A national postal service keeps spare parts and uniforms in fenced regional stores, where clerks now walk to the racks. It needs a low, self-driving carrier that drives under a standing rack, lifts it and brings it to a picking desk. Racks stand close together, so a rack must be able to keep its heading while the carrier changes direction beneath it. Racks, floor codes and charging docks exist and stay. Each rack has a code in the middle of its underside.

Purchase is by open tender. Depot fitters do the repairs with hand tools and a jack. Wearing parts must come in standard sizes from several makers.

| Need | Target or limit |
|---|---|
| Yearly volume | 300 |
| Load with rack | 1,000 kg, centred, centre of gravity 1,150 mm above floor when carried |
| Rack | 1,200 mm square; corner legs 1,050 mm clear both ways; flat underside 335 mm above floor |
| Lifting | legs at least 25 mm off the floor within 8 s |
| Turning | on the spot between the raised rack's legs |
| Quarter turn of rack against carrier | 4 s at most |
| Speed | 1.5 m/s empty, 1.0 m/s laden |
| Stopping distance | 1.2 m empty, 0.6 m laden |
| Gate open | creeps only; stops on touch over full front and rear width |
| Power lost | load stays up; carrier can be pushed by hand |
| Floor | dry concrete, bumps and dips of 10 mm |
| Work between charges | 6 h |
| Mass | 350 kg (depot hoists) |
| Dock | two contacts 50 mm apart, 78 mm above floor, on a tongue reaching 60 mm |
| Standard | ISO 3691-4, confined zone |

# The design

**What the rack leaves me**

The rack's underside at 335 mm sets the height, and its legs set the plan. Their inner corners lie 742 mm from the middle (525 × √2), and I must turn inside them. A body 1,200 × 850 with corners of 100 mm radius and ends that taper by 3° a side sweeps a radius of 693 mm, which leaves 49. The drive wheels stand exactly at mid-length, so that the carrier turns about the rack's middle.

The carrier's pieces come to about 310 kg, so 1,310 kg or 12.9 kN laden, with the common centre of gravity about 910 mm up. Stopping at 1.5 m/s² takes 1,310 × 1.5 = 2.0 kN at the floor. That case, with the tall load pitching forward, governs more pieces than the plain weight does.

**Keeping the drive wheels on the floor**

Two drive wheels and four castors on a rigid frame lose grip at the first dip. Sprung drive wheels look simple, but laden each needs about 2.8 kN. Springs set for that push up with 5.6 kN, and the empty carrier weighs only 3.0 kN.

So I use levers. Each drive wheel shares a rocker with a rear castor, its pivot 170 mm behind the wheel and 260 ahead of the castor. The front castors share a beam that pivots 430 mm ahead of the middle. The chassis stands on three pivots, and the drive wheels carry 430/600 × 260/430 = 43% of the weight, empty or laden. That is 2.8 kN a wheel and 1.8 kN a castor, against bought units for 6 and 4 kN. A swing of ±3° gives at least 19 mm between the ends of each lever.

The price is a short base. Braking shifts 1.97 kN × 0.81 m / 0.6 m = 2.7 kN onto the beam, and the drive wheels then need a friction of 0.45. The rocker pivots are the rear tipping line, which allows 9.81 × 170/813 = 2.05 m/s² when starting. I limit the start to 0.6.

Each wheel has a 750 W servo of 2.39 N m through 20:1. At 0.9 efficiency that is 43 N m rated and 129 peak, and the stop needs 98. Speed at 3,000 rpm is 1.57 m/s. The servos lie lengthwise on right-angle reducers. Across the body, two 155 mm servos would leave 370 of the 680 mm between the wheels before any reducer, and the lift needs more.

Arms and beam are 25 mm S355 plate, laser-cut, bored for their hubs and welded to hubs and pads. The bushes' seats are bored after welding. Ground 25 mm pins run in flanged bronze bushes to ISO 4379, which fitters can buy from several makers.

**Lifting 1,000 kg with a clear view through the middle**

One camera must see the floor code and one the rack's code, so the middle stays open. A scissor with 400 mm arms that rise 100 mm when folded needs 10.5 kN / tan 14.5° = 41 kN of horizontal push, nearly four times the load. A single screw fills the middle, and leaves the guides the whole pitching moment of the stop: 1,000 × 1.5 × 0.91 m = 1.4 kN m.

I take four Tr30x6 screws, 332 mm apart in a square. Each carries 2.6 kN at rest and 4.7 kN at its worst in a stop, and the lightest still carries 0.6 kN. A hollow 148-tooth idler drives all four from one motor gear, and the floor camera looks through it. A servo like the wheels', through 25:1, gives about 15 kN, with 0.29 assumed for the screws' efficiency. Load and moving parts need about 10.5 kN. At 12 mm/s the 60 mm stroke takes 5 s. The lead angle is 4° against a friction angle of 9°, so the load stays up without power.

Gear teeth fall where they fall, so the four nuts must be timed. Each nut is turned up against the level lift plate and screwed fast through curved slots. Two 30 mm rods in bushed towers take the side loads, and the towers are also the lower stop.

The lift base is 30 mm 6061, milled in one set-up, because bearing seats, idler pilot and dowels must keep the gears' centre distances. Gears are hobbed from C45. The small ones turn most, so their teeth are induction-hardened.

**Letting the rack keep its heading**

Turning the rack with the carrier would sweep a circle of 1.7 m through its neighbours. A four-point slewing bearing therefore sits on the lift plate, driven at its outer teeth by a 400 W servo through 320:1. It gives 350 N m. An evenly filled rack has about 1,000 × (1.2² + 1.2²)/12 = 240 kg m², so it reaches 56°/s in 0.7 s, and a quarter turn takes about 2.3 s.

The deck is 15 mm 6061, 950 × 750, with four rubber pads. A pad's 2.5 kN acts about 250 mm outside the ring's screws; over 400 mm of width that is 41 MPa at rest, and about 62 in a hard stop, when one pad can take 3.8 kN. Four M12 threads take eye bolts for hoisting. Glass over the rack camera keeps grit off the gears. The deck has no wiring, so I need no slip ring.

**Frame and skin at 300 a year**

The chassis is an 8 mm base plate with 5 mm walls, laser-cut, bent and welded. Threads and dowel holes come after welding, which would move them. The side panels are bent steel. The ends curve two ways at the corners, so they are vacuum-formed ABS with 3° of draft, on tools that suit a few hundred a year. The skin's lower edge slides onto shoulder screws, and every other skin screw is reached from above or from the end. The safety edges are screwed on from below, and come off before the end covers, which slide out over their place. Each edge's cable still needs slack for its plug to come down through the base plate.

**Power, cables and stopping**

A 51.2 V, 40 Ah battery holds 2,050 Wh; at an assumed mean of 250 W, 6 h use 73% of it. It sits in the rear bay, and the drivers sit on a tray in front. Cables to the rockers end in loops. Those to the turn servo rise in a 330 mm bow that takes the stroke.

A safety relay calls a motor ramp, then removes the torque and closes the brakes. The scanner is an obstacle lidar and no guard for people. With a gate open the carrier therefore creeps at 0.05 m/s behind safety edges, and stands within about 10 mm of a touch. Straight edges between the corners would cover 644 of its 850 mm, so mine run round the corners, 863 mm wide. Measured forwards they lead the skin by at least 33 mm, because a 200 mm body lying on the floor bulges 20 mm over them.

**Assembly and service**

Rockers, beam and the complete lift are built on the bench and lowered into the chassis; then come slewing bearing, tray, battery, skin, safety edges and deck. With the safety edges, the lids' screws, the end covers and a side panel off and the carrier jacked, a wheel comes out sideways after six screws. The battery slides out behind, with the deck on, once the rear safety edge, lid, cover, fascia and charging port are off. Grease nipples sit under plugs in the deck. Servo frames, castor plates, ball bearings, bushes and keys are standard sizes.

**Check against the brief**

| Target | Verdict |
|---|---|
| Load 1,000 kg | wheels 2.8 of 6 kN, castors in a stop 1.8 + 2.7/2 = 3.2 of 4, lift 10.5 of 15; strength of the weldments to be worked out; load test to come |
| Under the rack | met: 310 mm lowered, of 335; 863 wide over the safety edges, 950 with the deck a quarter turn round, of 1,050 |
| Legs 25 mm up, 8 s | met on a level floor: 35 mm less about 2 of deck bending; 5 s. Over a 10 mm bump 23 remain, so I ask the buyer whether a level floor counts |
| Turn between legs | met while the rack's middle is within 21 mm of the carrier's: the 49 above, less 28 for the safety edges round the corners |
| Quarter turn, 4 s | about 2.3 s; ring friction to be tested |
| Speeds | met wherever the gate's signal arrives: 1.57 m/s available |
| Stops | 0.90 and 0.43 m with 0.1 s delay; grip to be tested. On the brakes alone, if the supply fails, about 0.7 m laden (2 × 2.4 N m × 20 / 0.1 m = 0.96 kN): missed, the wheel servos need stronger brakes |
| Touch stop, full width | met by calculation without a rack and with the deck straight: the edges are 863 mm wide on a body of 850. Of their lead of 33 mm a lying body's bulge takes 20, which leaves 13 for the 10 of the stop. Missed with a rack: it is 1,200 mm wide, and its legs, 525 mm from the middle, pass outside the edges, which end at 431. While a gate is open, a carrier with a raised rack, or a deck turned out past the edges, must therefore stand still; how the relay learns of either is to be worked out |
| Load held without power | met: even without friction the servo sees only 10.5 kN × 6 mm / 2π / 25 = 0.4 N m, and its brake holds 2.4 |
| Pushed by hand | missed with a flat battery: the brake release needs its 24 V; the force to push it laden is to be tested. A socket in each fascia must let a portable 24 V battery feed relay and brakes; how that feed is kept apart from the converter, and the way of its cables, are to be worked out |
| Floor, 10 mm | 19 mm of lever travel, 27 mm under the lowest screws; climbing 10 mm laden on 100 mm castors to be tested. From rest at a square edge the front pair needs 2 × 1.8 × 0.75 = 2.7 kN, and the drive wheels give 2.6 at peak: missed, larger castors are to be worked out |
| 6 h | to be tested |
| 350 kg | to be weighed: my sum of the pieces, without cables, is about 310 |
| Dock | met: contacts 50 mm apart, 78 above the floor and 38 behind the edge's face, where the tongue reaches 60 |
| Fitters' repairs, standard sizes | missed in part: castors, ball bearings, bushes and keys are standard sizes, but lift screws, nuts and gears are my own parts, and drive wheels, slewing bearing, battery and the moulded safety edges follow no common standard. The lift nuts must become a catalogue size; their seats and new timing slots are to be worked out, as such nuts have fewer holes in the flange; for the rest I ask the buyer whether drawings open to every maker will do |
| Gate open, creep only | missed: the gate's signal reaches the carrier only by the controller's radio, which is no safety channel. A safety-rated receiver on the relay, with antennas at both sides, must hold the carrier to creep unless a "gates shut" signal keeps arriving. It will also creep wherever that signal is lost, so reception is to be tested on every heading. What the gates can send, and the places of receiver, antennas and cables, are to be worked out |
| ISO 3691-4 | to be assessed, and the gate's signal with it |

The weakest point is grip. A load 50 mm too far forward raises the friction needed from 0.45 to about 0.50, so racks must be filled evenly and floors kept dry. The radio also has a blind sector to the left, where metal hides both antennas; one must move to that side.

Not yet in the model that follows:

- gate receiver, standstill with a raised rack or turned deck while a gate is open, 24 V sockets, stronger wheel brakes, larger castors, left antenna and slack in the edges' cables: no release without them
- catalogue lift nuts, and the buyer's answers: due before we bid

design.py (build123d, millimetres) builds the pieces and their assembly, and ends with product, the parts list, where each made piece names the folder of its shop programs. Its other words: bodies: what moves as one, the first standing still; joins: how the copies of a body hold; joints: a tree, each at 0 in the pose drawn; stops: copies that meet at the end of a range; couples: gears, screws, belts and cables; rolls: how it runs on the floor; cables: drawn only; order: each copy with the way it comes from, and how far; show: about six seconds of the product at work; along: threaded on before the wire is fixed; carries: the load of its use; yearly: how many are made in a year; spec: the ratings, loads, sizes and flows of such a product; drives: what moves each axis; tools: tool points with their payload. Part 1 of 4:

FILE: design.py
"""Shelf-lifting warehouse robot for 1,000 kg: two drive wheels on rockers, a four-screw lift and a turntable. +x is forward; the lift is drawn raised."""

import math
from functools import cache

from build123d import *


def corners(x, y):
    return [(x, y), (-x, y), (-x, -y), (x, -y)]


def polar(radius, angle):
    return radius * math.cos(math.radians(angle)), radius * math.sin(math.radians(angle))


def bolt_circle(diameter, count, start=0):
    return [polar(diameter / 2, start + 360 * k / count) for k in range(count)]


def around(centres, points):
    return [(x + u, y + v) for x, y in centres for u, v in points]


def pair(x, y):
    return [(x, y), (-x, -y)]


# Shop standards
SHEET, FRAME_T = 2, 5
PITCH = {3: 0.5, 4: 0.7, 5: 0.8, 6: 1, 8: 1.25, 10: 1.5, 12: 1.75}  # ISO 261 coarse
CLEAR = {3: 3.4, 4: 4.5, 5: 5.5, 6: 6.6, 8: 9, 10: 11}  # ISO 273 medium
CLINCH_HOLE, STANDOFF_HOLE = 5.4, 4.2
DOWEL, DOWEL_PRESS, DOWEL_SLIP, DOWEL_SLOT = 8, 7.98, 8.1, 14
EDGE_BREAK = 0.4  # routed on the edges of deck, lift base, base plate and top covers that a hand meets
LEAD_IN, CHAMFER, RUNNING, PRESS, BOND = 0.5, 1, 0.05, 0.05, 0.1
END_THREAD, HUB_THREAD, FOOT_THREAD, PILLAR_THREAD, SMALL_THREAD, FLAG_THREAD = 20, 20, 18, 16, 13, 10  # depths of blind threads

# Skin
LENGTH, WIDTH, CORNER = 1200, 850, 100
SKIN_LOW, SKIN_HIGH, BEVEL = 30, 256, 20
SEAM, SEAM_GAP = 390, 3
COVER_WALL, COVER_BLEND, COVER_PLAY = 4, 4, 0.3
COVER_DRAFT = 3  # the covers' sides lean in so that they leave the forming tool
GROOVE_Z, GROOVE_H, GROOVE_DEPTH, GROOVE_DRAFT = 104, 36, 24, 8
FASCIA_W, FASCIA_LOW, FASCIA_R, FASCIA_LAP, FASCIA_INSET = 400, 140, 14, 8, 5
EDGE_X, EDGE_HIGH = 500, 44  # a safety edge begins here on one side, and runs round both corners to the other
EDGE_TRAVEL, EDGE_END_TRAVEL = 35, 12  # how far it stands proud of its cover, ahead and at the sides
EDGE_CORNER, EDGE_RAIL = 120, 42  # its corner radius, and how far inside the skin its rail reaches
SCAN_WINDOW, WINDOW_R = (48, 24), 4
SONAR_Z, SONAR_D = 66, 18
REAR_SONARS = [(262, SONAR_Z), (-262, SONAR_Z)]  # they watch the ground behind the corners
SWITCH_X, SWITCH_Z, SWITCH_FACE, SWITCH_HOLE = 417, 174, (36, 22), 20
PORT_Z, PORT_SIZE, PORT_FOOT, PORT_SCREWS = 78, (140, 44), (184, 20, 9), [(-580, 81), (-580, -81)]
PORT_RELIEF = (20, 4)  # over the tip of the safety edge's middle screw
LIGHT_Z, LIGHT_SIZE, LIGHT_SCREWS = 220, (290, 16), pair(153, 0)
STOP_BUTTON, START_BUTTON, BUTTON_D = (-155, 170), (65, 165), 22  # IEC 60947-5-1, 22 mm
RELEASE_SWITCH = (-STOP_BUTTON[0], STOP_BUTTON[1])  # the brakes' release
FASCIA_SCREWS = [(-188, 195), (188, 195)]
TOP_Y, TOP_X, FLANGE_W = 383, 551, 34
MIDDLE_TOP_SCREWS = corners(245, TOP_Y) + corners(335, TOP_Y)
MIDDLE_TOP_SCREWS += corners(40, TOP_Y)  # beside the joint of the middle top's halves
LAP_X, FASCIA_TOP_Y, HOOK_Y = 420, 150, 270
END_TOP_SCREWS = [(x, s * y) for x, y in ((LAP_X, TOP_Y), (TOP_X, FASCIA_TOP_Y), (TOP_X, HOOK_Y)) for s in (1, -1)]
TOP_LIP, TOP_LIP_W = 18, 720
PANEL_SCREWS = corners(200, 388) + corners(350, 388)
STRAP_W, HOOK_LOW, FOOT_X, FOOT_HIGH, FOOT_STUD, FOOT_REACH = 40, 185, 455, 80, (12, 17), 28
# The skin's lower edge slides onto shoulder screws that stay in the base plate, so that it comes off from above
STUD_HEAD, STUD_SHOULDER, STUD_THREAD, STUD_SLOT = (11, 2.7), (7, 2.5), 7, 8.5  # DIN 923 M5
PANEL_TONGUE = (20, 24)

# Chassis
BASE_Z, BASE_T, BASE_INSET = SKIN_LOW + SHEET, 8, 9
FLOOR, FRAME_TOP = BASE_Z + BASE_T, SKIN_HIGH - SHEET
FRAME_Y, FRAME_END, END_X, END_W = 402, 435, 570, 660
END_WINDOW, END_BAY, END_WINDOW_TOP = 352, (258, 96), 230
FRONT_SILLS, REAR_SILLS, EAR_NOTCH = (88, 70), (0, 90), (400, 16)  # the rear frame's window is a doorway, through which the battery slides
BULKHEAD_X, BULKHEAD_W, BULKHEAD_SILL = 294, 490, 60  # the sill runs on to the side frames, at the rear under the rockers
RAIL_H, RAIL_CORNER, RAIL_NOTCH = BULKHEAD_SILL, 37, 16
RIB_Y, RIB_H = 100, 22
WHEEL_NOTCH, WHEEL_ARCH = 184, (216, 168)  # with the side panel off, a wheel comes out sideways through these
DRIVE_WINDOW = (-50, 242, 248, 338)  # rear, front, inner and outer edge; reducer and servo swing down into it
CASTOR_HOLE, CAMERA_HOLE, ACCESS_HOLE, HEAD_HOLE = 196, 130, 30, 16
EDGE_SCREWS, EDGE_CABLE = [(582, y) for y in (-280, 0, 280)] + [(510, y) for y in (-385, 385)], (579, 240)
SPEAKER_X, SPEAKER_SCREWS = 335, corners(26.5, 26.5)
ANTENNAS = [(541, -361), (-541, -361)]  # they rise above the corner rails, behind the plastic covers
# Two pins hold the battery's front in the bulkhead, and two screws its rear, clear of the deck.
BATTERY_X, BATTERY, BATTERY_SCREWS = -418, (230, 340, 165), [(-100, 182), (-100, -182)]
BATTERY_PIN, BATTERY_PIN_HOLE, BATTERY_PINS = (10, 16), 11, [(130, BULKHEAD_SILL / 2), (-130, BULKHEAD_SILL / 2)]

# Running gear
WHEEL_D, WHEEL_W, TRACK, TYRE_T = 200, 50, 730, 12
AXLE_Z = WHEEL_D / 2
# The drive wheels carry 43% of the weight. Laden, with the load 1150 high, they hold the stopping ramp of 1.5 m/s2 at a friction of 0.45.
# The rockers' pivots are the rear tipping line: that load stays down to 2.0 m/s2, and the drivers start it at 0.6.
ROCKER_X, ROCKER_Y, BEAM_X, CASTOR_X, BEAM_CASTOR_Y, SWING = -170, 295, 430, 430, 220, 3
ARM_T, ARM_DROP, PAD_T, REDUCER_PAD_T, WELD_GAP = 25, 42, 12, 20, 0.5
REDUCER_NECK, CASTOR_NECK, BEAM_NECK, BEAM_WAIST, PAD_WING = 18, 25, 33, 42, 60
ARM_OVER_SILL = 12  # the arm swings 7 of this over the rear bulkhead's sill
ARM_JIG_HOLES, ARM_JIG_HOLE = [(-85, 28), (70, 10)], 25  # they hold the arm for boring and welding
ARM_FOOT, ARM_TAIL = 38, (98, 125)  # the rocker's stops: the length of its foot, and the faces of its tail behind the castor's axis
HUB_D, HUB_L, PIN_D, BUSH_D, BUSH_L, BUSH_FLANGE = 48, 44, 25, 32, 16, (38, 4)  # ISO 4379 F, 20 long with its flange
HUB_SEAT = HUB_D + 2 * RUNNING  # bored in arm and beam
SEAT, SEAT_FOOT, SEAT_CHEEK, SEAT_GAP, SEAT_ROOT = (110, 88, 88), 12, 56, 52.4, 2
SEAT_SCREWS, SEAT_DOWELS = corners(42, 30), pair(42, 0)
CAP_D, CAP_T, PIN_HEAD, PIN_PROUD, SET_SCREW_L = 32, 8, 4, 0.5, 12
CASTOR_H, CASTOR_PLATE, CASTOR_SCREWS = 128, (110, 135, 5), corners(40, 52.5)  # EN 12532 plate, 135 x 110
CASTOR_WHEEL, CASTOR_TRAIL = 100, 35
REDUCER, REDUCER_W, MOTOR_FACE, FLANGE_FACE, WHEEL_WEB = 96, 80, 80, 74, 12
REDUCER_SCREWS, REDUCER_DOWELS, WHEEL_SCREWS, WHEEL_PILOT = corners(34, 28), pair(0, 28), bolt_circle(62, 6, 30), 40
GUARD_Y, GUARD_W, GUARD_X, GUARD_TOP, GUARD_SLOPE, GUARD_SCREW = 370, 48, 112, 218, 50, 126
DRIVE_RATIO, LIFT_RATIO, TURN_RATIO = 20, 25, 40
# Servo frames: square, pilot, bolt circle, screw, shaft, shaft length, key width, body length
SERVO_80 = dict(size=80, pilot=70, circle=90, screw=6, shaft=19, reach=35, key=6, length=155)
SERVO_60 = dict(size=60, pilot=50, circle=70, screw=5, shaft=14, reach=30, key=5, length=125)

# Lift
STROKE = 60
MODULE, BACKLASH, PRESSURE_ANGLE = 2.5, 0.15, 20
GEAR_TEETH, IDLER_TEETH, RING_TEETH, PINION_TEETH = 40, 148, 160, 20
STATION = MODULE * (GEAR_TEETH + IDLER_TEETH) / 2
STATIONS = bolt_circle(2 * STATION, 4, 45)
LIFT_ANGLE = -4 * 360 / IDLER_TEETH  # the motor's gear stands four of the idler's teeth right of the middle
LIFT_AT = polar(STATION, LIFT_ANGLE)
LIFT_BASE_T = 30
LIFT_BASE_TOP = FLOOR + LIFT_BASE_T
LIFT_BASE_HALF, LIFT_BASE_R = [(285, 130), (205, 215), (55, 245), (-55, 245), (-212, 215)], 25
LIFT_BASE_WINDOWS, LIFT_BASE_WINDOW = bolt_circle(230, 4), 96
LIFT_BASE_SCREWS, LIFT_BASE_DOWELS = corners(105, 205) + [(240, 150), (240, -150), (-190, 60), (-190, -60)], pair(185, 0)
SCREW_BEARING, BEARING_SHOULDER = (25, 52, 20.6), 45  # 3205
RETAINER_D, RETAINER_SCREWS = 80, bolt_circle(66, 3, 90)
GEAR_W, GEAR_HUB, HUB_CHAMFER, KEY = 22, (37, 10), 2, (8, 7, 25)  # DIN 6885 A
KEY_DEPTH, KEYWAY_TO = 4, 15.8
THREAD_D, THREAD_LEAD, THREAD_CORE, THREAD_PLAY = 30, 6, 23, 0.15  # ISO 2904 Tr30x6
THREAD_CHAMFER = 4  # past the root at both ends of screw and nut, so that the thread runs out blunt
JOURNAL_L, COLLAR, RELIEF, SCREW_L = 52, (36, 6), (22, 14), 234
SCREW_Z = LIFT_BASE_TOP + GEAR_HUB[1] + GEAR_W - JOURNAL_L
KEY_Z = JOURNAL_L - (GEAR_HUB[1] + GEAR_W) / 2
GREASE_THREAD, GREASE_BORE, GREASE_HOLE, GREASE_Z, GREASE_ACCESS = 8, 28, 3, 210, 20  # the grease comes out inside the raised nut
NUT_D, NUT_L, NUT_BORE, NUT_FLANGE, NUT_CIRCLE, NUT_HOLES = 44, 55, 24, (72, 12), 58, 12
# A nut can be screwed down at any angle: the slots of its four screws span the step from one of its holes to the next.
NUT_THREADS, NUT_SCREWS, NUT_SLOT = bolt_circle(NUT_CIRCLE, NUT_HOLES), bolt_circle(NUT_CIRCLE, 4), 360 / NUT_HOLES
PLATE_SCREW_L, PLATE_WASHER = 25, (12, 1.6)  # ISO 10644 N; each screw's captive washer bridges its slot in the aluminium
IDLER_Z, IDLER_W, IDLER_LIP, IDLER_WINDOWS, IDLER_WINDOW = 81, 20, 142, bolt_circle(260, 8), 76
IDLER_BEARING, IDLER_BORE = (120, 150, 16), 149.96  # 6824, its outer ring pressed in
IDLER_HUB_D, IDLER_HUB_BORE, IDLER_SPIGOT, IDLER_SCREWS = 128, 76, (88, 4), bolt_circle(104, 4, 45)
STAND, STAND_TOP, STAND_GAP, STAND_RELIEF = (90, 160, 50), 12, 116, 20
STAND_SCREWS, STAND_DOWELS = (around([(STAND_RELIEF / 2, 0)], points) for points in (corners(23, 69), pair(0, 69)))
TOWER, TOWERS, TOWER_SCREWS, TOWER_DOWELS = (90, 50, 165), pair(0, 217), corners(34, 15), pair(34, 0)
TOWER_ROOM, TOWER_THROAT, TAP_DEPTH, DOWEL_DEPTH = (42, 95), 32, 16, 10
ROD_D, ROD_HEAD, ROD_SLOT, ROD_SPIGOT, GUIDE_BUSH = 30, (40, 10), (4, 3), 20, (36, 66)
GUIDE_BUSH_L = 30  # ISO 4379 C; two stand in each tower's seat, with room for grease between them
SENSOR_D, SENSOR_L, SENSOR_GAP = 12, 50, 2
LIMIT_HEIGHTS = [TOWER_ROOM[1] - ROD_HEAD[1] / 2 - down for down in (0, STROKE)]  # they see the rod's head about 5 mm before each stop
PLATE_Z, PLATE_T, PLATE_HOLE, SCREW_HOLE, COUNTERBORE = LIFT_BASE_TOP + TOWER[2] + STROKE, 20, 240, 34, {6: (13, 8), 8: (15, 8.5)}
PLATE_TOP, CAP_POCKET = PLATE_Z + PLATE_T, (33, 5)
# Keyed right-angle reducers: square and length of the output stage, square of the bevel stage, whole length, input axis below the face, motor face,
# pilot, bolt circle, screw, shoulder, shaft, shaft length, key, end screw. The lift's has its planetary stage at the input, where it takes no height.
LIFT_REDUCER = dict(size=90, stage=90, bevel=90, length=90, drop=41, face=115, pilot=70, circle=100, screw=8, shoulder=8, shaft=25, reach=31.5, key=(8, 7, 28), end=8)
TURN_REDUCER = dict(size=90, stage=60, bevel=62, length=135, drop=100, face=58, pilot=70, circle=100, screw=8, shoulder=5, shaft=25, reach=40, key=(8, 7, 36), end=8)
CAMERA_BRACKET, CAMERA_SCREWS = (50, 92, 48), pair(0, 28)
DUCT_Y, DUCT, DUCT_POSTS, DUCT_POST_H, SIDE_DUCT_SCREWS = -105, (360, 40, 16), pair(172, 0), 45, pair(20, 0)

# Lift guard, turntable and deck
PROW_TIP, PROW_END, PROW_SLOPE, PROW_H, PROW_GAP = 338, 286, 0.5, 58, 6
PROW_END_SCREW, PROW_SIDE_SCREW = 120, 70
RING_BORE, RING_RACE, RING_H, RING_STEP = 256, 326, 30, 5
RING_SCREWS, RING_DOWELS = bolt_circle(290, 8, 22.5), pair(0, 145)
DECK_SCREWS, DECK_DOWELS = bolt_circle(365, 8, 22.5), pair(0, 182.5)
PINION_X = -MODULE * (RING_TEETH + PINION_TEETH) / 2
PINION_W, PINION_HUB, PINION_RECESS = 24, (42, 22), (33, 5.5)
PINION_GUARD, PINION_GUARD_Z, PINION_GUARD_SCREWS = [(-259, 30), (-239, 50), (-205, 50)], (6, 31), [(-274, 14), (-274, -14)]
DECK, DECK_R, DECK_HOLE = (950, 750, 15), 100, 150
GLASS, GLASS_REBATE = (170, 6), (171, 6.5)  # it shuts the camera's opening over the lift's gears
DECK_Z = PLATE_TOP + RING_H + RING_STEP
EYE_THREADS = corners(190, 190)  # for four DIN 580 M12 eye bolts, by which the robot is hoisted
DECK_PAD, DECK_PAD_R, DECK_PADS = (200, 130, 5), 30, corners(335, 270)
ZERO_AT, ZERO_STEP, ZERO_SCREWS, ZERO_HOLE = (255, -105), 17, [(-9, 42), (9, 42)], 22
FLAG, FLAG_SCREWS = (76, 24), [(26, 0), (52, 0)]

# Electrics
PILLAR_H, PILLAR_AF, TRAY_T, TRAY_BEND, TRAY_LIP = 146, 13, 3, 4, 20
TRAY_Z = FLOOR + PILLAR_H
TRAY_TOP = TRAY_Z + TRAY_T
TRAY_X, TRAY_W, TRAY_PILLARS = (305, 533), 720, [(x, y) for x in (328, 514) for y in (340, -340)]
TRAY_SLOT, TRAY_SLOT_R, TRAY_SLOTS = (32, 130), 10, [(334, y) for y in (-180, 0, 180)]
CABLE_CLAMP, CABLE_CLAMPS = (12, 50, 30), [(347, 305), (347, -305)]
SHELF_AT, SHELF, SHELF_PILLARS = (-423, 293), (222, 136), [(x, y) for x in (-523, -323) for y in (240, 350)]
UNIT_EAR, UNIT_FOOT, PLUG_L = 14, 3, 8
# Cased units: length, width, height, and the places (x, y, turn) of their copies
UNITS = {
    "Servo driver": ((110, 76, 44), [(430, 305, 0), (430, -305, 0), (430, 220, 0), (430, -220, 0)]),
    "Controller": ((110, 100, 40), [(430, -120, 0)]),
    "Safety relay": ((110, 44, 44), [(430, 80, 0)]),
    "Distribution block": ((90, 70, 44), [(430, 140, 0)]),
    "Fuse holder": ((50, 30, 30), [(-495, 275, 90)]),
    "Contactor": ((70, 46, 48), [(-405, 332, 0)]),
    "Converter": ((84, 60, 30), [(-392, 265, 0)]),
    "Braking unit": ((110, 50, 40), [(420, 358, 0)]),  # on the base plate, which takes its heat
}
UNIT_EARS = [(x + u, y + v) for size, places in UNITS.values() for x, y, turn in places for u, v in pair(*polar(size[0] / 2 + UNIT_EAR, turn))]
UNIT_SCREWS, BRAKING_SCREWS = UNIT_EARS[:-2], UNIT_EARS[-2:]
BOARD, BOARD_AT, BOARD_SCREWS, BOARD_LIFT = (130, 106, 1.6), (425, 0), corners(60, 48), 7
SCANNER_X, SCANNER_TOP, SCANNER_SCREWS, BRACKET_SCREWS = 564, 174, pair(0, 16), [(514, 14), (514, -14)]
SCAN_X = LENGTH / 2 - GROOVE_DEPTH + 3  # the beam turns ahead of the groove's floor, and so sweeps the whole half circle
# Their plugs: end (+1 or -1 along the unit), place across, height, cable diameter
PLUGS = {
    "Servo driver": {"motor": (-1, 15, 20, 12), "encoder": (-1, -15, 20, 5), "supply": (1, 20, 15, 8), "bus in": (1, -8, 26, 4), "bus out": (1, -26, 26, 4),
                     "safety in": (1, -8, 37, 6), "safety out": (1, -26, 37, 6)},
    "Controller": {"floor camera": (-1, -32, 16, 5), "rack camera": (-1, -12, 16, 5), "battery": (-1, 30, 28, 4), "rear antenna": (-1, -42, 34, 3),
                   "bus A": (1, -38, 30, 4), "bus B": (1, 38, 30, 4), "scanner": (1, 14, 16, 5), "24 V": (1, -14, 30, 4), "front antenna": (1, -26, 34, 3), "mode": (-1, 44, 25, 4)},
    "Safety relay": {"24 V": (-1, 15, 35, 4), "rear release": (-1, 0, 35, 4), "status": (-1, -15, 35, 4), "rear stop": (-1, 15, 14, 4), "coil": (-1, 0, 14, 4), "rear edge": (-1, -15, 14, 4),
                     "thermal switch": (-1, 0, 25, 4), "mode": (-1, -15, 25, 4),
                     "left drivers": (1, 15, 37, 6), "front release": (1, 0, 37, 4), "right drivers": (1, -15, 37, 6), "front edge": (1, 15, 14, 4), "scanner": (1, 0, 14, 4), "front stop": (1, -15, 14, 4)},
    "Distribution block": {"plus": (-1, 24, 35, 8), "minus": (-1, 8, 35, 8), "relay": (-1, -8, 35, 4), "24 V in": (-1, -8, 15, 5), "board": (-1, -24, 15, 4), "turn": (1, -24, 15, 8),
                           "right": (1, -8, 15, 8), "left": (1, 8, 15, 8), "lift": (1, 24, 15, 8), "controller": (1, -8, 35, 4), "braking": (-1, 24, 15, 8)},
    "Fuse holder": {"in": (-1, 0, 18, 8), "out": (1, 7, 18, 8), "converter": (1, -8, 18, 4)},
    "Contactor": {"in": (-1, 8, 18, 8), "out": (1, 8, 35, 8), "coil": (1, -12, 16, 4)},
    "Converter": {"plus": (-1, 15, 18, 4), "minus": (-1, -15, 18, 4), "out": (1, 0, 18, 5)},
    "Braking unit": {"supply": (-1, 0, 25, 8), "thermal switch": (-1, 0, 12, 4)},
}
BATTERY_PLUGS = {"plus": ((-77, 150), (0, 1), 8), "minus": ((90, 150), (0, 1), 8), "converter": ((-55, 150), (0, 1), 4), "data": ((90, -150), (0, -1), 4),
                 "switch": ((60, -150), (0, -1), 4), "charge plus": ((-85, 25), (-1, 0), 6), "charge minus": ((-85, -25), (-1, 0), 6)}
# The I/O board's plugs stand in two rows
BOARD_PLUGS = {name: (x, 12 * (k - 3)) for x, row in ((-52, ("rear light", "rear button", "zero", "lift down", "lift up", "speaker", "24 V")),
                                                      (52, ("rear sonar", "bus in", "sonar", "front light", "front button", "bus out", "status"))) for k, name in enumerate(row)}
SPACER_D, SPACER_WALL, SPACER_L = 10, 2, LENGTH / 2 - FASCIA_INSET - SHEET - END_X


# ---- Features that many pieces share

def level(z):
    return Plane.XY.offset(z)


def underside(z):
    """A face that looks down; its y runs against the piece's."""
    return Plane((0, 0, z), x_dir=(1, 0, 0), z_dir=(0, 0, -1))


def through(points, diameter, plane=Plane.XY):
    with Locations([plane * Pos(x, y) for x, y in points]):
        Hole(diameter / 2, LENGTH)


def blind(points, diameter, depth, plane):
    with Locations([plane * Pos(x, y) for x, y in points]):
        Cylinder(diameter / 2, depth, align=(Align.CENTER, Align.CENTER, Align.MAX), mode=Mode.SUBTRACT)


def tapped(points, size, depth, plane):
    """A blind thread, drilled three pitches deeper."""
    blind(points, size, depth, plane)
    blind(points, tap_drill(size), depth + 3 * PITCH[size], plane)


def tap_drill(size):
    return math.ceil(round(10 * (size - PITCH[size]), 6)) / 10


def dowel_slot(x, y):
    with BuildSketch() as slot:
        with Locations((x, y)):
            SlotOverall(DOWEL_SLOT, DOWEL_SLIP, rotation=math.degrees(math.atan2(y, x)))
    return slot.sketch


def dowel_seats(points, plane):
    """A hole for the first of two dowels, and for the second a radial slot, which takes up the error of their distance."""
    blind(points[:1], DOWEL_SLIP, DOWEL_DEPTH, plane)
    extrude(plane * dowel_slot(*points[1]), -DOWEL_DEPTH, mode=Mode.SUBTRACT)


def disc(diameter, low, high, mode=Mode.ADD, plane=Plane.XY):
    with Locations(plane.offset((low + high) / 2)):
        Cylinder(diameter / 2, high - low, mode=mode)


def block(length, width, low, high, at=(0, 0), mode=Mode.ADD):
    with Locations((*at, (low + high) / 2)):
        Box(length, width, high - low, mode=mode)


def rims(piece, *circles):
    """The round edges of the given (diameter, z)."""
    return piece.edges().filter_by(GeomType.CIRCLE).filter_by(lambda e: e.is_closed and any(abs(2 * e.radius - d) < 0.01 and abs(e.arc_center.Z - z) < 0.01 for d, z in circles))


def vertices_at(sketch, points):
    return sketch.vertices().filter_by(lambda v: any(math.dist((v.X, v.Y), point) < 0.01 for point in points))


def bent(path, thick=SHEET, radius=None):
    """The section of a sheet bent along a centre line; the inside radius is one thickness unless given."""
    with BuildSketch() as section:
        with BuildLine():
            FilletPolyline(*path, radius=(radius or thick) + thick / 2)
        trace(line_width=thick)
    return section.sketch


def windows(plane, openings, radius):
    """Round-cornered openings (u, v, width, height) on a plane."""
    with BuildSketch() as sketch:
        for u, v, width, height in openings:
            with Locations((u, v)):
                RectangleRounded(width, height, radius)
    return plane * sketch.sketch


def rounded(points, radius):
    with BuildSketch() as sketch:
        Polygon(*points, align=None)
        fillet(sketch.vertices(), radius)
    return sketch.sketch


def gear_outline(teeth):
    """An involute spur gear with a tooth on +x."""
    pitch = MODULE * teeth / 2
    base, root, tip = pitch * math.cos(math.radians(PRESSURE_ANGLE)), pitch - 1.25 * MODULE, pitch + MODULE
    involute = lambda r: math.tan(math.acos(base / r)) - math.acos(base / r)
    half = lambda r: math.degrees((math.pi * MODULE / 2 - BACKLASH) / (2 * pitch) + involute(pitch) - involute(r))
    foot, step, edges = max(root, base), 360 / teeth, []
    for a in (k * step for k in range(teeth)):
        for side in (-1, 1):
            edges.append(Edge.make_three_point_arc(*(polar(r, a + side * half(r)) for r in (foot, pitch, tip))))
            if foot > root:
                edges.append(Edge.make_line(polar(root, a + side * half(foot)), polar(foot, a + side * half(foot))))
        edges.append(Edge.make_three_point_arc(polar(tip, a - half(tip)), polar(tip, a), polar(tip, a + half(tip))))
        edges.append(Edge.make_three_point_arc(polar(root, a + half(foot)), polar(root, a + step / 2), polar(root, a + step - half(foot))))
    face = Face(Wire(edges))
    return face if face.normal_at().Z > 0 else -face


def groove_width(radius, inside):
    """The width of the trapezoidal thread's groove at a radius, in the screw or in the nut."""
    beyond = (radius - (THREAD_D - THREAD_LEAD / 2) / 2) * (-1 if inside else 1)
    return THREAD_LEAD / 2 + THREAD_PLAY + 2 * beyond * math.tan(math.radians(15))


def thread_groove(inside):
    """One right-handed turn of that groove, starting on +x at z = 0."""
    low, high = THREAD_CORE / 2, THREAD_D / 2 + 0.5
    points = [(r, 0, s * groove_width(r, inside) / 2) for r, s in ((low, -1), (high, -1), (high, 1), (low, 1))]
    return Solid.sweep(Face(Wire.make_polygon(points)), Wire([Edge.make_helix(THREAD_LEAD, THREAD_LEAD, (low + high) / 2)]), is_frenet=True)


# ---- Skin

def cover_side(x, inset=0):
    """Half the width of an end cover."""
    slope = math.tan(math.radians(COVER_DRAFT))
    return WIDTH / 2 - (x - SEAM) * slope - inset * math.hypot(1, slope)


def end_plan(inset, start):
    nose = LENGTH / 2 - inset
    with BuildSketch() as plan:
        Polygon((start, -cover_side(start, inset)), (nose, -cover_side(nose, inset)), (nose, cover_side(nose, inset)), (start, cover_side(start, inset)), align=None)
        fillet(plan.vertices().group_by(Axis.X)[-1], CORNER - inset)
    return plan.sketch


def knee(inset):
    """Where the bevel begins, that far inside the skin."""
    return SKIN_HIGH - BEVEL - inset * math.tan(math.radians(22.5))


def shoulder_path(skin, inset, low, reach):
    """The centre line of a sheet that follows wall and bevel, and then lies under the top cover."""
    middle, top = inset + SHEET / 2, SKIN_HIGH - SHEET / 2
    return [(skin - middle, low), (skin - middle, knee(middle)), (skin - middle - top + knee(middle), top), (reach, top)]


def cover_body(inset, start, low, high, grooved):
    """The solid inside an end cover's outer face, or that far within it."""
    with BuildPart() as body:
        extrude(level(low) * end_plan(inset, start), high - low)
        chamfer([e for e in body.edges().group_by(Axis.Z)[-1] if e.center().X > start + 1], high - knee(inset))
        fillet([e for e in body.edges() if abs(e.center().Z - knee(inset)) < 0.01 and e.bounding_box().size.Z < 0.01], COVER_BLEND + COVER_WALL - inset)
        if grooved:
            lean = math.tan(math.radians(GROOVE_DRAFT))
            half = lambda x: GROOVE_H / 2 + (x - LENGTH / 2) * lean + inset * math.hypot(1, lean)
            floor, mouth = LENGTH / 2 - GROOVE_DEPTH - inset, LENGTH / 2 + 1
            with BuildSketch(Plane.XZ) as groove:
                Polygon((floor, GROOVE_Z - half(floor)), (mouth, GROOVE_Z - half(mouth)), (mouth, GROOVE_Z + half(mouth)), (floor, GROOVE_Z + half(floor)), align=None)
                fillet(groove.vertices().group_by(Axis.X)[0], COVER_BLEND + inset)
            extrude(amount=WIDTH / 2, both=True, mode=Mode.SUBTRACT)
            lips = [e for e in body.edges().filter_by(Axis.Y) if abs(e.center().X - LENGTH / 2 + inset) < 0.01 and abs(e.center().Z - GROOVE_Z) < GROOVE_H]
            fillet(lips, COVER_BLEND + COVER_WALL - inset)
    return body.part


def cover_notches():
    """The notch of both end covers for the fascia, (y, z, width, height, corner radius)."""
    return [(0, SKIN_HIGH, FASCIA_W, 2 * (SKIN_HIGH - FASCIA_LOW), FASCIA_R)]


def end_cover(grooved, window):
    with BuildPart() as cover:
        add(cover_body(0, SEAM + SEAM_GAP / 2, SKIN_LOW, SKIN_HIGH - COVER_PLAY, grooved))
        add(cover_body(COVER_WALL, SEAM - 10, SKIN_LOW - 10, SKIN_HIGH + 10, grooved), mode=Mode.SUBTRACT)
        # The safety edge runs round the corners under this cut.
        extrude(windows(Plane.XZ, [(EDGE_X - 2 + WIDTH / 2, SKIN_LOW, WIDTH, 2 * (EDGE_HIGH - SKIN_LOW))], WINDOW_R), WIDTH, both=True, mode=Mode.SUBTRACT)
        for *opening, radius in cover_notches() + [(*window, WINDOW_R)]:
            extrude(windows(Plane.YZ.offset(END_X), [opening], radius), LENGTH / 2 - END_X, mode=Mode.SUBTRACT)
    return cover.part


SCAN_OPENING = (0, GROOVE_Z, *SCAN_WINDOW)
PORT_OPENING = (0, PORT_Z, PORT_SIZE[0] + 4, PORT_SIZE[1] + 4)
SONAR_HOLE = SONAR_D + 2
SWITCH_PLANE = Plane((SWITCH_X, -cover_side(SWITCH_X), SWITCH_Z), x_dir=(*polar(1, COVER_DRAFT), 0), z_dir=(*polar(1, COVER_DRAFT - 90), 0))


def make_front_cover():
    with BuildPart() as cover:
        add(end_cover(True, SCAN_OPENING))
        through([(0, SONAR_Z)], SONAR_HOLE, Plane.YZ)
        blind([(0, 0)], SWITCH_HOLE, 3 * COVER_WALL, SWITCH_PLANE.offset(COVER_WALL))
    return cover.part


def make_rear_cover():
    with BuildPart() as cover:
        add(end_cover(False, PORT_OPENING))  # the charging port's window
        through(REAR_SONARS, SONAR_HOLE, Plane.YZ)
    return cover.part


def make_cover_hook():
    with BuildPart() as hook:
        extrude(Plane.XZ * bent(shoulder_path(LENGTH / 2, COVER_WALL + BOND, HOOK_LOW, END_X - FLANGE_W), radius=COVER_BLEND - SHEET), STRAP_W / 2, both=True)
        through([(TOP_X, 0)], CLEAR[5])
    return hook.part


def make_cover_foot():
    with BuildPart() as foot:
        extrude(Plane.YZ * bent([(-SHEET / 2, FOOT_HIGH), (-SHEET / 2, SKIN_LOW + SHEET / 2), (-FOOT_REACH, SKIN_LOW + SHEET / 2)]), STRAP_W / 2, both=True)
        with BuildSketch(level(SKIN_LOW)):  # a notch in each edge, so that it serves left and right
            with Locations([(s * STRAP_W / 2, -FOOT_STUD[1]) for s in (1, -1)]):
                SlotCenterToCenter(STRAP_W - 2 * FOOT_STUD[0], STUD_SLOT)
        extrude(amount=SHEET, mode=Mode.SUBTRACT)
    return foot.part


FEET = [Pos(FOOT_X, s * cover_side(FOOT_X, COVER_WALL + BOND)) * Rot(0, 0, 90 - s * (90 + COVER_DRAFT)) for s in (1, -1)]
FOOT_SCREWS = corners(*tuple((FEET[0] * Pos(-FOOT_STUD[0], -FOOT_STUD[1])).position)[:2])


def make_side_panel():
    inner, low, lip = FRAME_Y - FLANGE_W, SKIN_LOW + SHEET / 2, 10
    reach, wide = SEAM + PANEL_TONGUE[0], PANEL_TONGUE[1]
    with BuildPart() as panel:
        extrude(Plane.YZ * bent([(PANEL_SCREWS[0][1] - lip, low), *shoulder_path(WIDTH / 2, 0, low, inner)]), SEAM - SEAM_GAP / 2, both=True)
        block(2 * FRAME_END, 2 * (TOP_Y - inner) - 4, FRAME_TOP, SKIN_HIGH, at=(0, TOP_Y - 2))  # tongues under the end tops
        block(2 * reach, wide, SKIN_LOW, BASE_Z, at=(0, WIDTH / 2 - COVER_WALL - SHEET - wide / 2))  # tongues that the end covers hold in
        block(WHEEL_D, 2 * FRAME_Y, SKIN_LOW, BASE_Z, mode=Mode.SUBTRACT)
        blind(MIDDLE_TOP_SCREWS + corners(LAP_X, TOP_Y), CLEAR[5], SHEET, level(SKIN_HIGH))
        with BuildSketch(level(SKIN_LOW)):
            with Locations([(x, y - lip) for x, y in PANEL_SCREWS if y > 0]):
                SlotCenterToCenter(2 * lip, STUD_SLOT, rotation=90)
        extrude(amount=SHEET, mode=Mode.SUBTRACT)
    return panel.part


def prow(inset):
    """The corners of the lift's six-sided outline, that far inside its guard."""
    end, tip = PROW_END - inset, PROW_TIP - inset * math.hypot(1, PROW_SLOPE)
    half = [(end, tip - PROW_SLOPE * end), (0, tip), (-end, tip - PROW_SLOPE * end)]
    return half + [(-x, -y) for x, y in half]


def make_middle_top():
    start, end = 0.5, SEAM - SEAM_GAP / 2
    with BuildPart() as top:  # in two halves, which slide out from under the deck
        block(end - start, WIDTH - 2 * BEVEL, 0, SHEET, at=((start + end) / 2, 0))
        extrude(rounded(prow(-PROW_GAP), PROW_GAP), SHEET, mode=Mode.SUBTRACT)
        through(MIDDLE_TOP_SCREWS, CLEAR[5])
    return top.part


def make_end_top():
    start = SEAM + SEAM_GAP / 2
    with BuildPart() as top:
        extrude(end_plan(BEVEL, start), SHEET)
        block(6 * SHEET, TOP_LIP_W + 2 * SHEET, 0, SHEET, at=(start, 0), mode=Mode.SUBTRACT)
        lip = [(start + SHEET / 2, SHEET - TOP_LIP), (start + SHEET / 2, SHEET / 2), (start + 4 * SHEET, SHEET / 2)]
        extrude(Plane.XZ * bent(lip), TOP_LIP_W / 2, both=True)  # stiffening lip
        through(END_TOP_SCREWS, CLEAR[5])
    return top.part


def make_fascia():
    with BuildPart() as fascia:
        path = shoulder_path(LENGTH / 2, FASCIA_INSET, FASCIA_LOW - FASCIA_LAP, END_X - FLANGE_W)
        extrude(Plane.XZ * bent(path), FASCIA_W / 2 + FASCIA_LAP, both=True)
        extrude(windows(Plane.YZ, [(0, LIGHT_Z, *LIGHT_SIZE)], WINDOW_R), LENGTH / 2, mode=Mode.SUBTRACT)
        through([STOP_BUTTON, START_BUTTON, RELEASE_SWITCH], BUTTON_D + 0.3, Plane.YZ)
        through(around([(0, LIGHT_Z)], LIGHT_SCREWS), CLEAR[4], Plane.YZ)
        through(FASCIA_SCREWS, CLEAR[5], Plane.YZ)
        through([(TOP_X, FASCIA_TOP_Y), (TOP_X, -FASCIA_TOP_Y)], CLEAR[5])
    return fascia.part


def make_fascia_spacer():
    with BuildPart() as spacer:
        disc(SPACER_D, 0, SPACER_L)
        Hole(SPACER_D / 2 - SPACER_WALL)
    return spacer.part


# ---- Chassis, a weldment

PIVOTS = [(ROCKER_X, ROCKER_Y, 0), (ROCKER_X, -ROCKER_Y, 180), (BEAM_X, 0, -90)]
CASTORS = [(-CASTOR_X, ROCKER_Y), (-CASTOR_X, -ROCKER_Y), (BEAM_X, BEAM_CASTOR_Y), (BEAM_X, -BEAM_CASTOR_Y)]


def at_pivots(points):
    return [tuple((Pos(x, y) * Rot(0, 0, turn) * Pos(u, v)).position)[:2] for x, y, turn in PIVOTS for u, v in points]


def both_ends(points):
    return [*points, *((-x, -y) for x, y in points)]


BASE_THREADS = {
    8: at_pivots(SEAT_SCREWS) + around([(BATTERY_X, 0)], BATTERY_SCREWS) + ANTENNAS,
    5: PANEL_SCREWS + FOOT_SCREWS + both_ends(EDGE_SCREWS) + PORT_SCREWS,
    4: around([(SPEAKER_X, 0)], SPEAKER_SCREWS) + BRAKING_SCREWS,
}
BASE_HOLES = {6: TRAY_PILLARS + SHELF_PILLARS, 4: around(pair(0, GUARD_Y), pair(GUARD_SCREW, 0))}
BASE_DOWELS = at_pivots(SEAT_DOWELS) + LIFT_BASE_DOWELS
CABLE_HOLES, SOUND_HOLES = pair(*EDGE_CABLE), around([(SPEAKER_X, 0)], [(0, 0), *bolt_circle(38, 6)])


def drive_cut_out():
    (rear, front, inner, outer), wheel = DRIVE_WINDOW, WHEEL_NOTCH / 2
    return [(-wheel, WIDTH), (-wheel, outer), (rear, outer), (rear, inner), (front, inner), (front, outer), (wheel, outer), (wheel, WIDTH)]


def make_base_plate():
    with BuildPart() as base:
        with BuildSketch():
            Rectangle(2 * SEAM, 2 * cover_side(SEAM, BASE_INSET))
            with PolarLocations(0, 2):
                add(end_plan(BASE_INSET, SEAM))
        extrude(amount=BASE_T)
        for side in (1, -1):
            extrude(rounded([(x, side * y) for x, y in drive_cut_out()], 10), BASE_T, dir=(0, 0, 1), mode=Mode.SUBTRACT)
        through(CASTORS, CASTOR_HOLE)
        through([(0, 0)], CAMERA_HOLE)
        through(STATIONS, ACCESS_HOLE)
        through(STANDING_SCREWS, HEAD_HOLE)
        through(LIFT_BASE_SCREWS + CABLE_HOLES + SOUND_HOLES, CLEAR[8])
        for size, points in BASE_HOLES.items():
            through(points, CLEAR[size])
        for size, points in BASE_THREADS.items():
            through(points, size)
        through(BASE_DOWELS, DOWEL_PRESS)
    return base.part


def frame_section(outside):
    middle, top = outside - FRAME_T / 2, FRAME_TOP - FRAME_T / 2
    return bent([(middle, FLOOR), (middle, top), (outside - FLANGE_W, top)], FRAME_T)


SIDE_FRAME_THREADS = [(x, y) for x, y in MIDDLE_TOP_SCREWS + corners(LAP_X, TOP_Y) if y > 0]


def make_side_frame():
    arch, bay = (0, FLOOR, WHEEL_ARCH[0], 2 * WHEEL_ARCH[1]), (210, 150, 120, 120)
    with BuildPart() as frame:
        extrude(Plane.YZ * frame_section(FRAME_Y), FRAME_END, both=True)
        openings = [arch, bay, (-bay[0], *bay[1:])]
        reliefs = [(x, FLOOR, 2 * (FRAME_END - SEAM), 360) for x in (FRAME_END, -FRAME_END)]
        extrude(windows(Plane.XZ, openings, 20), -FRAME_Y, mode=Mode.SUBTRACT)
        extrude(windows(Plane.XZ, reliefs, 6), -FRAME_Y, mode=Mode.SUBTRACT)
        through(SIDE_FRAME_THREADS, 5)
    return frame.part


END_FRAME_TOP_THREADS = [(x, y) for x, y in END_TOP_SCREWS if x == TOP_X]


def end_frame(sill, bay_sill):
    """An end wall whose middle window and two bays begin at those heights."""
    openings = [(0, END_WINDOW, sill), *((s * END_BAY[0], END_BAY[1], bay_sill) for s in (1, -1))]
    with BuildPart() as frame:
        extrude(Plane.XZ * frame_section(END_X), END_W / 2, both=True)
        extrude(windows(Plane.YZ, [(y, (low + END_WINDOW_TOP) / 2, width, END_WINDOW_TOP - low) for y, width, low in openings], 12), END_X, mode=Mode.SUBTRACT)
        through(FASCIA_SCREWS, 5, Plane.YZ)
        through(END_FRAME_TOP_THREADS, 5)
    return frame.part


def make_end_frame():
    with BuildPart() as frame:
        add(end_frame(*FRONT_SILLS))
        through([(0, SONAR_Z)], SONAR_D + 0.5, Plane.YZ)
    return frame.part


def make_rear_frame():
    with BuildPart() as frame:
        add(end_frame(*REAR_SILLS))
        extrude(windows(Plane.YZ, [(0, FLOOR, EAR_NOTCH[0], 2 * EAR_NOTCH[1])], 6), END_X, mode=Mode.SUBTRACT)
        through(REAR_SONARS, SONAR_D + 0.5, Plane.YZ)
    return frame.part


def make_corner_rail():
    """It ties a side frame to an end wall, so that the frames form a closed ring."""
    x, y = END_X - FRAME_T / 2, FRAME_Y - FRAME_T / 2
    with BuildPart() as rail:
        extrude(bent([(SEAM, y), (x - RAIL_CORNER, y), (x, y - RAIL_CORNER), (x, END_W / 2)], FRAME_T), RAIL_H / 2, both=True)
        through([(FOOT_SCREWS[0][0], s * RAIL_H / 2) for s in (1, -1)], RAIL_NOTCH, Plane.XZ)  # over a cover foot's thread; in each edge, so that it serves left and right
    return rail.part


def make_bulkhead():
    reach, high = FRAME_Y - FRAME_T, SKIN_HIGH - FLOOR
    half = [(reach, 0), (reach, BULKHEAD_SILL), (BULKHEAD_W / 2, BULKHEAD_SILL), (BULKHEAD_W / 2, high)]
    with BuildPart() as wall:
        with BuildSketch() as outline:
            Polygon(*half, *((-x, y) for x, y in half[::-1]), align=None)
            fillet(vertices_at(outline, [(s * BULKHEAD_W / 2, BULKHEAD_SILL) for s in (1, -1)]), 30)
        extrude(amount=FRAME_T)
        extrude(windows(Plane.XY, [(x, BULKHEAD_SILL + 64, 212, 128) for x in (-116, 116)], 20), FRAME_T, mode=Mode.SUBTRACT)
        through(BATTERY_PINS, BATTERY_PIN_HOLE)
    return wall.part


RIB_X = (BULKHEAD_X + FRAME_T, END_X - FRAME_T)


def make_floor_rib():
    with BuildPart() as rib:
        block(RIB_X[1] - RIB_X[0], RIB_H, -BASE_T / 2, BASE_T / 2, at=(0, RIB_H / 2))
    return rib.part


# ---- Rockers and castor beam, weldments about their pivots

CASTOR_PAD_Z, REDUCER_PAD_Z, REDUCER_PAD_LAP = CASTOR_H - AXLE_Z, REDUCER / 2, 4


def landing(x, z=FLOOR):
    """A point of a stop's face, that far from the pivot; at the end of the swing the face lies flat on the height z."""
    return x, (z - AXLE_Z + abs(x) * math.sin(math.radians(SWING))) / math.cos(math.radians(SWING))


def make_rocker_arm():
    castor, wheel = -CASTOR_X - ROCKER_X, -ROCKER_X
    castor_half, castor_top = CASTOR_PLATE[0] / 2 + WELD_GAP, CASTOR_PAD_Z + PAD_T
    reducer_edge, reducer_top = wheel - REDUCER / 2 - REDUCER_PAD_LAP - WELD_GAP, REDUCER_PAD_Z + REDUCER_PAD_T
    foot, (inner, outer) = reducer_edge - ARM_FOOT, (castor - face for face in ARM_TAIL)
    head, back = reducer_top + REDUCER_NECK, castor_top + CASTOR_NECK
    sill = (-BULKHEAD_X - ROCKER_X + 2 * FRAME_T, FLOOR + BULKHEAD_SILL + ARM_OVER_SILL - AXLE_Z)
    nose = [landing(foot), landing(reducer_edge), (reducer_edge, reducer_top), (wheel + 38, reducer_top), (wheel + 38, reducer_top + 10)]
    spine = [(wheel + 18, head), (reducer_edge - PAD_WING - 20, head), (-10, back), (castor, back), (outer, back - 10)]
    tail = [landing(outer), landing(inner)]
    notch = [(castor - castor_half, CASTOR_PAD_Z), (castor - castor_half, castor_top), (castor + castor_half, castor_top), (castor + castor_half, CASTOR_PAD_Z)]
    knee, belly = (inner, 0), [sill, (-SEAT[0] / 2 + 10, -ARM_DROP), (foot - 20, -ARM_DROP)]
    with BuildPart() as arm:
        with BuildSketch() as outline:
            Polygon(*nose, *spine, *tail, knee, *notch, *belly, align=None)
            fillet(vertices_at(outline, [*spine, knee, *belly]), 25)
        extrude(amount=ARM_T / 2, both=True)
        Hole(HUB_SEAT / 2)
        through(ARM_JIG_HOLES, ARM_JIG_HOLE)
    return arm.part


def make_castor_beam():
    edge, top = BEAM_CASTOR_Y - CASTOR_PLATE[1] / 2 - WELD_GAP, CASTOR_PAD_Z + PAD_T
    belly = [(SEAT[0] / 2, -ARM_DROP), *(landing(x, FLOOR + RIB_H) for x in (RIB_Y - 15, RIB_Y + 24)), (RIB_Y + 24, CASTOR_PAD_Z - 2)]  # it stops on the floor ribs
    notch = [(edge, CASTOR_PAD_Z), (edge, top), (BEAM_CASTOR_Y + 40, top), (BEAM_CASTOR_Y + 40, top + 12)]
    spine = [(edge + 15, top + BEAM_NECK), (edge - 40, top + BEAM_NECK), (45, BEAM_WAIST)]
    half = belly + notch + spine
    with BuildPart() as beam:
        with BuildSketch() as outline:
            Polygon(*half, *((-x, y) for x, y in half[::-1]), align=None)
            fillet(vertices_at(outline, [(s * x, y) for x, y in belly + spine for s in (1, -1)]), 16)
        extrude(amount=ARM_T / 2, both=True)
        Hole(HUB_SEAT / 2)
    return beam.part


def make_pivot_hub():
    with BuildPart() as hub:
        disc(HUB_D, -HUB_L / 2, HUB_L / 2)
        Hole(BUSH_D / 2)
        chamfer(hub.edges().filter_by(GeomType.CIRCLE), CHAMFER)
    return hub.part


def make_reducer_pad():
    """Its two wings are welded along the deep part of the arm, and take the wheel's overhang past the neck."""
    root, cheek = -REDUCER / 2 - REDUCER_PAD_LAP, ARM_T / 2 + WELD_GAP
    half = [(REDUCER / 2, REDUCER_W / 2), (root, REDUCER_W / 2), (root - PAD_WING, cheek + PAD_T), (root - PAD_WING, cheek), (root, cheek)]
    with BuildPart() as pad:
        with BuildSketch() as outline:
            Polygon(*half, *((x, -y) for x, y in half[::-1]), align=None)
            fillet([v for v in outline.vertices() if abs(v.Y) > cheek + 1], 5)
        extrude(amount=REDUCER_PAD_T)
        through(REDUCER_SCREWS, CLEAR[8])
        through(REDUCER_DOWELS, DOWEL_SLIP)
    return pad.part


def make_castor_pad():
    with BuildPart() as pad:
        extrude(windows(Plane.XY, [(0, 0, *CASTOR_PLATE[:2])], 12), PAD_T)
        through(CASTOR_SCREWS, 10)
    return pad.part


# The bushes are bored over size by as much as pressing them in closes them.
BUSH_BORE, GUIDE_BORE = PIN_D + PRESS, ROD_D + PRESS


def make_pivot_bush():
    with BuildPart() as bush:
        disc(BUSH_D + PRESS, -BUSH_L, 0)
        disc(BUSH_FLANGE[0], 0, BUSH_FLANGE[1])
        Hole(BUSH_BORE / 2)
        chamfer(rims(bush, (BUSH_D + PRESS, -BUSH_L), (BUSH_BORE, BUSH_FLANGE[1]), (BUSH_BORE, -BUSH_L)), LEAD_IN)
    return bush.part


# The pin stands proud of its seat, so that its cap cannot draw the cheeks onto the hub; a set screw keeps it from turning.
PIN_L, SET_SCREW = SEAT[1] + PIN_PROUD, [(0, (SEAT[1] + SEAT_GAP) / 4)]


def make_pivot_pin():
    with BuildPart() as pin:
        disc(PIN_D - RUNNING, 0, PIN_L)
        disc(CAP_D, -PIN_HEAD, 0)
        chamfer(rims(pin, (PIN_D - RUNNING, PIN_L), (CAP_D, -PIN_HEAD)), CHAMFER)
        tapped([(0, 0)], 8, END_THREAD, level(PIN_L))
    return pin.part


def make_end_cap():
    with BuildPart() as cap:
        disc(CAP_D, 0, CAP_T)
        Hole(CLEAR[8] / 2)
    return cap.part


def make_pivot_seat():
    length, width, height = SEAT
    with BuildPart() as seat:
        block(length, width, 0, SEAT_FOOT)
        block(SEAT_CHEEK, width, SEAT_FOOT, height)
        block(length, SEAT_GAP, SEAT_FOOT, height, mode=Mode.SUBTRACT)
        roots = seat.edges().filter_by_position(Axis.Z, SEAT_FOOT, SEAT_FOOT).filter_by(Axis.X)
        fillet([e for e in roots if abs(e.center().Y) < width / 2 - 1], SEAT_ROOT / 2)
        through([(0, AXLE_Z - FLOOR)], PIN_D, Plane.XZ)
        chamfer(rims(seat, (PIN_D, AXLE_Z - FLOOR)).sort_by(Axis.Y)[-1], CHAMFER)
        blind(SET_SCREW, 6, HUB_THREAD, level(height))
        through(SEAT_SCREWS, CLEAR[8])
        through(SEAT_DOWELS, DOWEL_SLIP)
    return seat.part


def make_wheel_guard():
    half = [(GUARD_SCREW + 10, SHEET / 2), (GUARD_X, SHEET / 2), (GUARD_X, GUARD_TOP - FLOOR - GUARD_SLOPE), (GUARD_X - GUARD_SLOPE, GUARD_TOP - FLOOR)]
    with BuildPart() as guard:
        extrude(Plane.XZ * bent(half + [(-x, z) for x, z in half[::-1]]), GUARD_W / 2, both=True)
        through(pair(GUARD_SCREW, 0) + SIDE_DUCT_SCREWS, CLINCH_HOLE)
    return guard.part


# ---- Lift

DUCT_SCREWS = around([(0, DUCT_Y)], DUCT_POSTS)
STANDING_SCREWS = around(TOWERS, TOWER_SCREWS) + around([LIFT_AT], STAND_SCREWS)
STANDING_DOWELS = around(TOWERS, TOWER_DOWELS) + around([LIFT_AT], STAND_DOWELS)

def lift_base_outline():
    return rounded(LIFT_BASE_HALF + [(x, -y) for x, y in LIFT_BASE_HALF[::-1]], LIFT_BASE_R)


def make_lift_base():
    top = level(LIFT_BASE_T)
    with BuildPart() as base:
        extrude(lift_base_outline(), LIFT_BASE_T)
        through(LIFT_BASE_WINDOWS, LIFT_BASE_WINDOW)
        through([LIFT_AT], ACCESS_HOLE)
        chamfer(base.edges().group_by(Axis.Z)[-1], EDGE_BREAK)
        through([(0, 0)], IDLER_SPIGOT[0])
        through(STATIONS, BEARING_SHOULDER)
        chamfer(base.edges().group_by(Axis.Z)[0], EDGE_BREAK)
        blind(STATIONS, SCREW_BEARING[1], SCREW_BEARING[2], top)
        chamfer(rims(base, (SCREW_BEARING[1], LIFT_BASE_T), (IDLER_SPIGOT[0], LIFT_BASE_T)), LEAD_IN)
        tapped(around(STATIONS, RETAINER_SCREWS) + DUCT_SCREWS, 5, SMALL_THREAD, top)
        tapped(IDLER_SCREWS, 6, HUB_THREAD, top)
        through(LIFT_BASE_SCREWS, 8)
        through(STANDING_SCREWS, CLEAR[8])
        through(LIFT_BASE_DOWELS, DOWEL_SLIP)
        blind(STANDING_DOWELS, DOWEL_PRESS, DOWEL, top)
    return base.part


def make_bearing_retainer():
    with BuildPart() as ring:
        disc(RETAINER_D, 0, FRAME_T)
        Hole(BEARING_SHOULDER / 2)
        through(RETAINER_SCREWS, CLEAR[5])
    return ring.part


THREAD_START = JOURNAL_L + COLLAR[1] + RELIEF[1]
NUT_PHASE = (SCREW_Z + THREAD_START + THREAD_LEAD / 2 - PLATE_Z + NUT_L) % THREAD_LEAD
JOURNAL_D = SCREW_BEARING[0]


def make_lift_screw():
    with BuildPart() as screw:
        disc(JOURNAL_D, 0, JOURNAL_L)
        disc(COLLAR[0], JOURNAL_L, JOURNAL_L + COLLAR[1])
        disc(RELIEF[0], JOURNAL_L + COLLAR[1], THREAD_START)
        with Locations((0, 0, THREAD_START + THREAD_CHAMFER / 2)):
            Cone(THREAD_D / 2 - THREAD_CHAMFER, THREAD_D / 2, THREAD_CHAMFER)
        disc(THREAD_D, THREAD_START + THREAD_CHAMFER, SCREW_L)
        chamfer(rims(screw, (JOURNAL_D, 0)), CHAMFER)
        chamfer(rims(screw, (THREAD_D, SCREW_L)), THREAD_CHAMFER)
        tapped([(0, 0)], 8, END_THREAD, underside(0))
        with BuildSketch(Plane.YZ.offset(JOURNAL_D / 2 - KEY_DEPTH)):
            with Locations((0, KEY_Z)):
                SlotOverall(KEY[2], KEY[0], rotation=90)
        extrude(amount=KEY_DEPTH, mode=Mode.SUBTRACT)
        with Locations([(0, 0, z) for z in range(THREAD_START - THREAD_LEAD, SCREW_L + 1, THREAD_LEAD)]):
            add(thread_groove(False), mode=Mode.SUBTRACT)
        blind([(0, 0)], 6, GREASE_THREAD, level(SCREW_L))
        blind([(0, 0)], tap_drill(6), GREASE_BORE, level(SCREW_L))
        blind([(0, GREASE_Z)], GREASE_HOLE, THREAD_D / 2 + 1, Plane.YZ.offset(THREAD_D / 2 + 1))
    return screw.part


def make_lift_nut():
    with BuildPart() as nut:
        disc(NUT_D, 0, NUT_L)
        disc(NUT_FLANGE[0], NUT_L - NUT_FLANGE[1], NUT_L)
        Hole(NUT_BORE / 2)
        chamfer(rims(nut, (NUT_D, 0), (NUT_FLANGE[0], NUT_L)), CHAMFER)
        chamfer(rims(nut, (NUT_BORE, 0), (NUT_BORE, NUT_L)), THREAD_CHAMFER)
        through(NUT_THREADS, 6)
        with Locations([(0, 0, NUT_PHASE + k * THREAD_LEAD) for k in range(-2, NUT_L // THREAD_LEAD + 1)]):
            add(thread_groove(True), mode=Mode.SUBTRACT)
    return nut.part


GEAR_L, GEAR_BORE = GEAR_HUB[1] + GEAR_W, JOURNAL_D + 0.02


def make_screw_gear():
    with BuildPart() as gear:
        extrude(level(GEAR_HUB[1]) * gear_outline(GEAR_TEETH), GEAR_W)
        disc(GEAR_HUB[0], 0, GEAR_HUB[1])
        Hole(GEAR_BORE / 2)
        chamfer(rims(gear, (GEAR_BORE, 0), (GEAR_BORE, GEAR_L)), LEAD_IN)
        chamfer(rims(gear, (GEAR_HUB[0], 0)), HUB_CHAMFER)  # so that it bears on the inner ring, clear of the seal
        block(KEYWAY_TO, KEY[0], 0, GEAR_L, at=(KEYWAY_TO / 2, 0), mode=Mode.SUBTRACT)
    return gear.part


def make_idler():
    with BuildPart() as gear:
        extrude(gear_outline(IDLER_TEETH), IDLER_W)
        Hole(IDLER_LIP / 2)
        blind([(0, 0)], IDLER_BORE, IDLER_BEARING[2], underside(0))
        chamfer(rims(gear, (IDLER_BORE, 0)), LEAD_IN)
        through(IDLER_WINDOWS, IDLER_WINDOW)
    return gear.part


IDLER_SEAT = IDLER_Z - LIFT_BASE_TOP
IDLER_HUB_H = IDLER_SEAT + IDLER_BEARING[2] - 0.2


def make_idler_hub():
    with BuildPart() as hub:
        disc(IDLER_SPIGOT[0] - RUNNING, -IDLER_SPIGOT[1], 0)
        disc(IDLER_HUB_D, 0, IDLER_SEAT)
        disc(IDLER_BEARING[0], IDLER_SEAT, IDLER_HUB_H)
        Hole(IDLER_HUB_BORE / 2)
        chamfer(rims(hub, (IDLER_SPIGOT[0] - RUNNING, -IDLER_SPIGOT[1]), (IDLER_BEARING[0], IDLER_HUB_H)), CHAMFER)
        through(IDLER_SCREWS, CLEAR[6])
    return hub.part


def make_hub_cap():
    with BuildPart() as cap:
        disc(IDLER_HUB_D, 0, FRAME_T)
        Hole(IDLER_HUB_BORE / 2)
        through(IDLER_SCREWS, CLEAR[6])
    return cap.part


def make_camera_bracket():
    span, width, height = CAMERA_BRACKET
    half = [(span / 2 + 22, SHEET / 2), (span / 2, SHEET / 2), (span / 2, height - SHEET / 2)]
    with BuildPart() as bracket:
        extrude(Plane.XZ * bent(half + [(-x, z) for x, z in half[::-1]]), width / 2, both=True)
        through(IDLER_SCREWS, CLEAR[6])
        through(CAMERA_SCREWS, CLEAR[4])
    return bracket.part


def make_motor_stand():
    length, width, height = STAND
    with BuildPart() as stand:
        block(length, width, 0, height)
        block(length, STAND_GAP, 0, height - STAND_TOP, mode=Mode.SUBTRACT)
        block(STAND_RELIEF, width, 0, height - STAND_TOP, at=((STAND_RELIEF - length) / 2, 0), mode=Mode.SUBTRACT)  # room for the idler
        roots = stand.edges().filter_by_position(Axis.Z, height - STAND_TOP, height - STAND_TOP)
        fillet([e for e in roots if abs(e.center().X) < length / 2 - 1 and abs(e.center().Y) < width / 2 - 1], SEAT_ROOT)
        Hole(LIFT_REDUCER["pilot"] / 2)
        through(bolt_circle(LIFT_REDUCER["circle"], 4, 45), CLEAR[8])
        tapped(STAND_SCREWS, 8, FOOT_THREAD, underside(0))
        blind(STAND_DOWELS, DOWEL_SLIP, DOWEL_DEPTH, underside(0))
    return stand.part
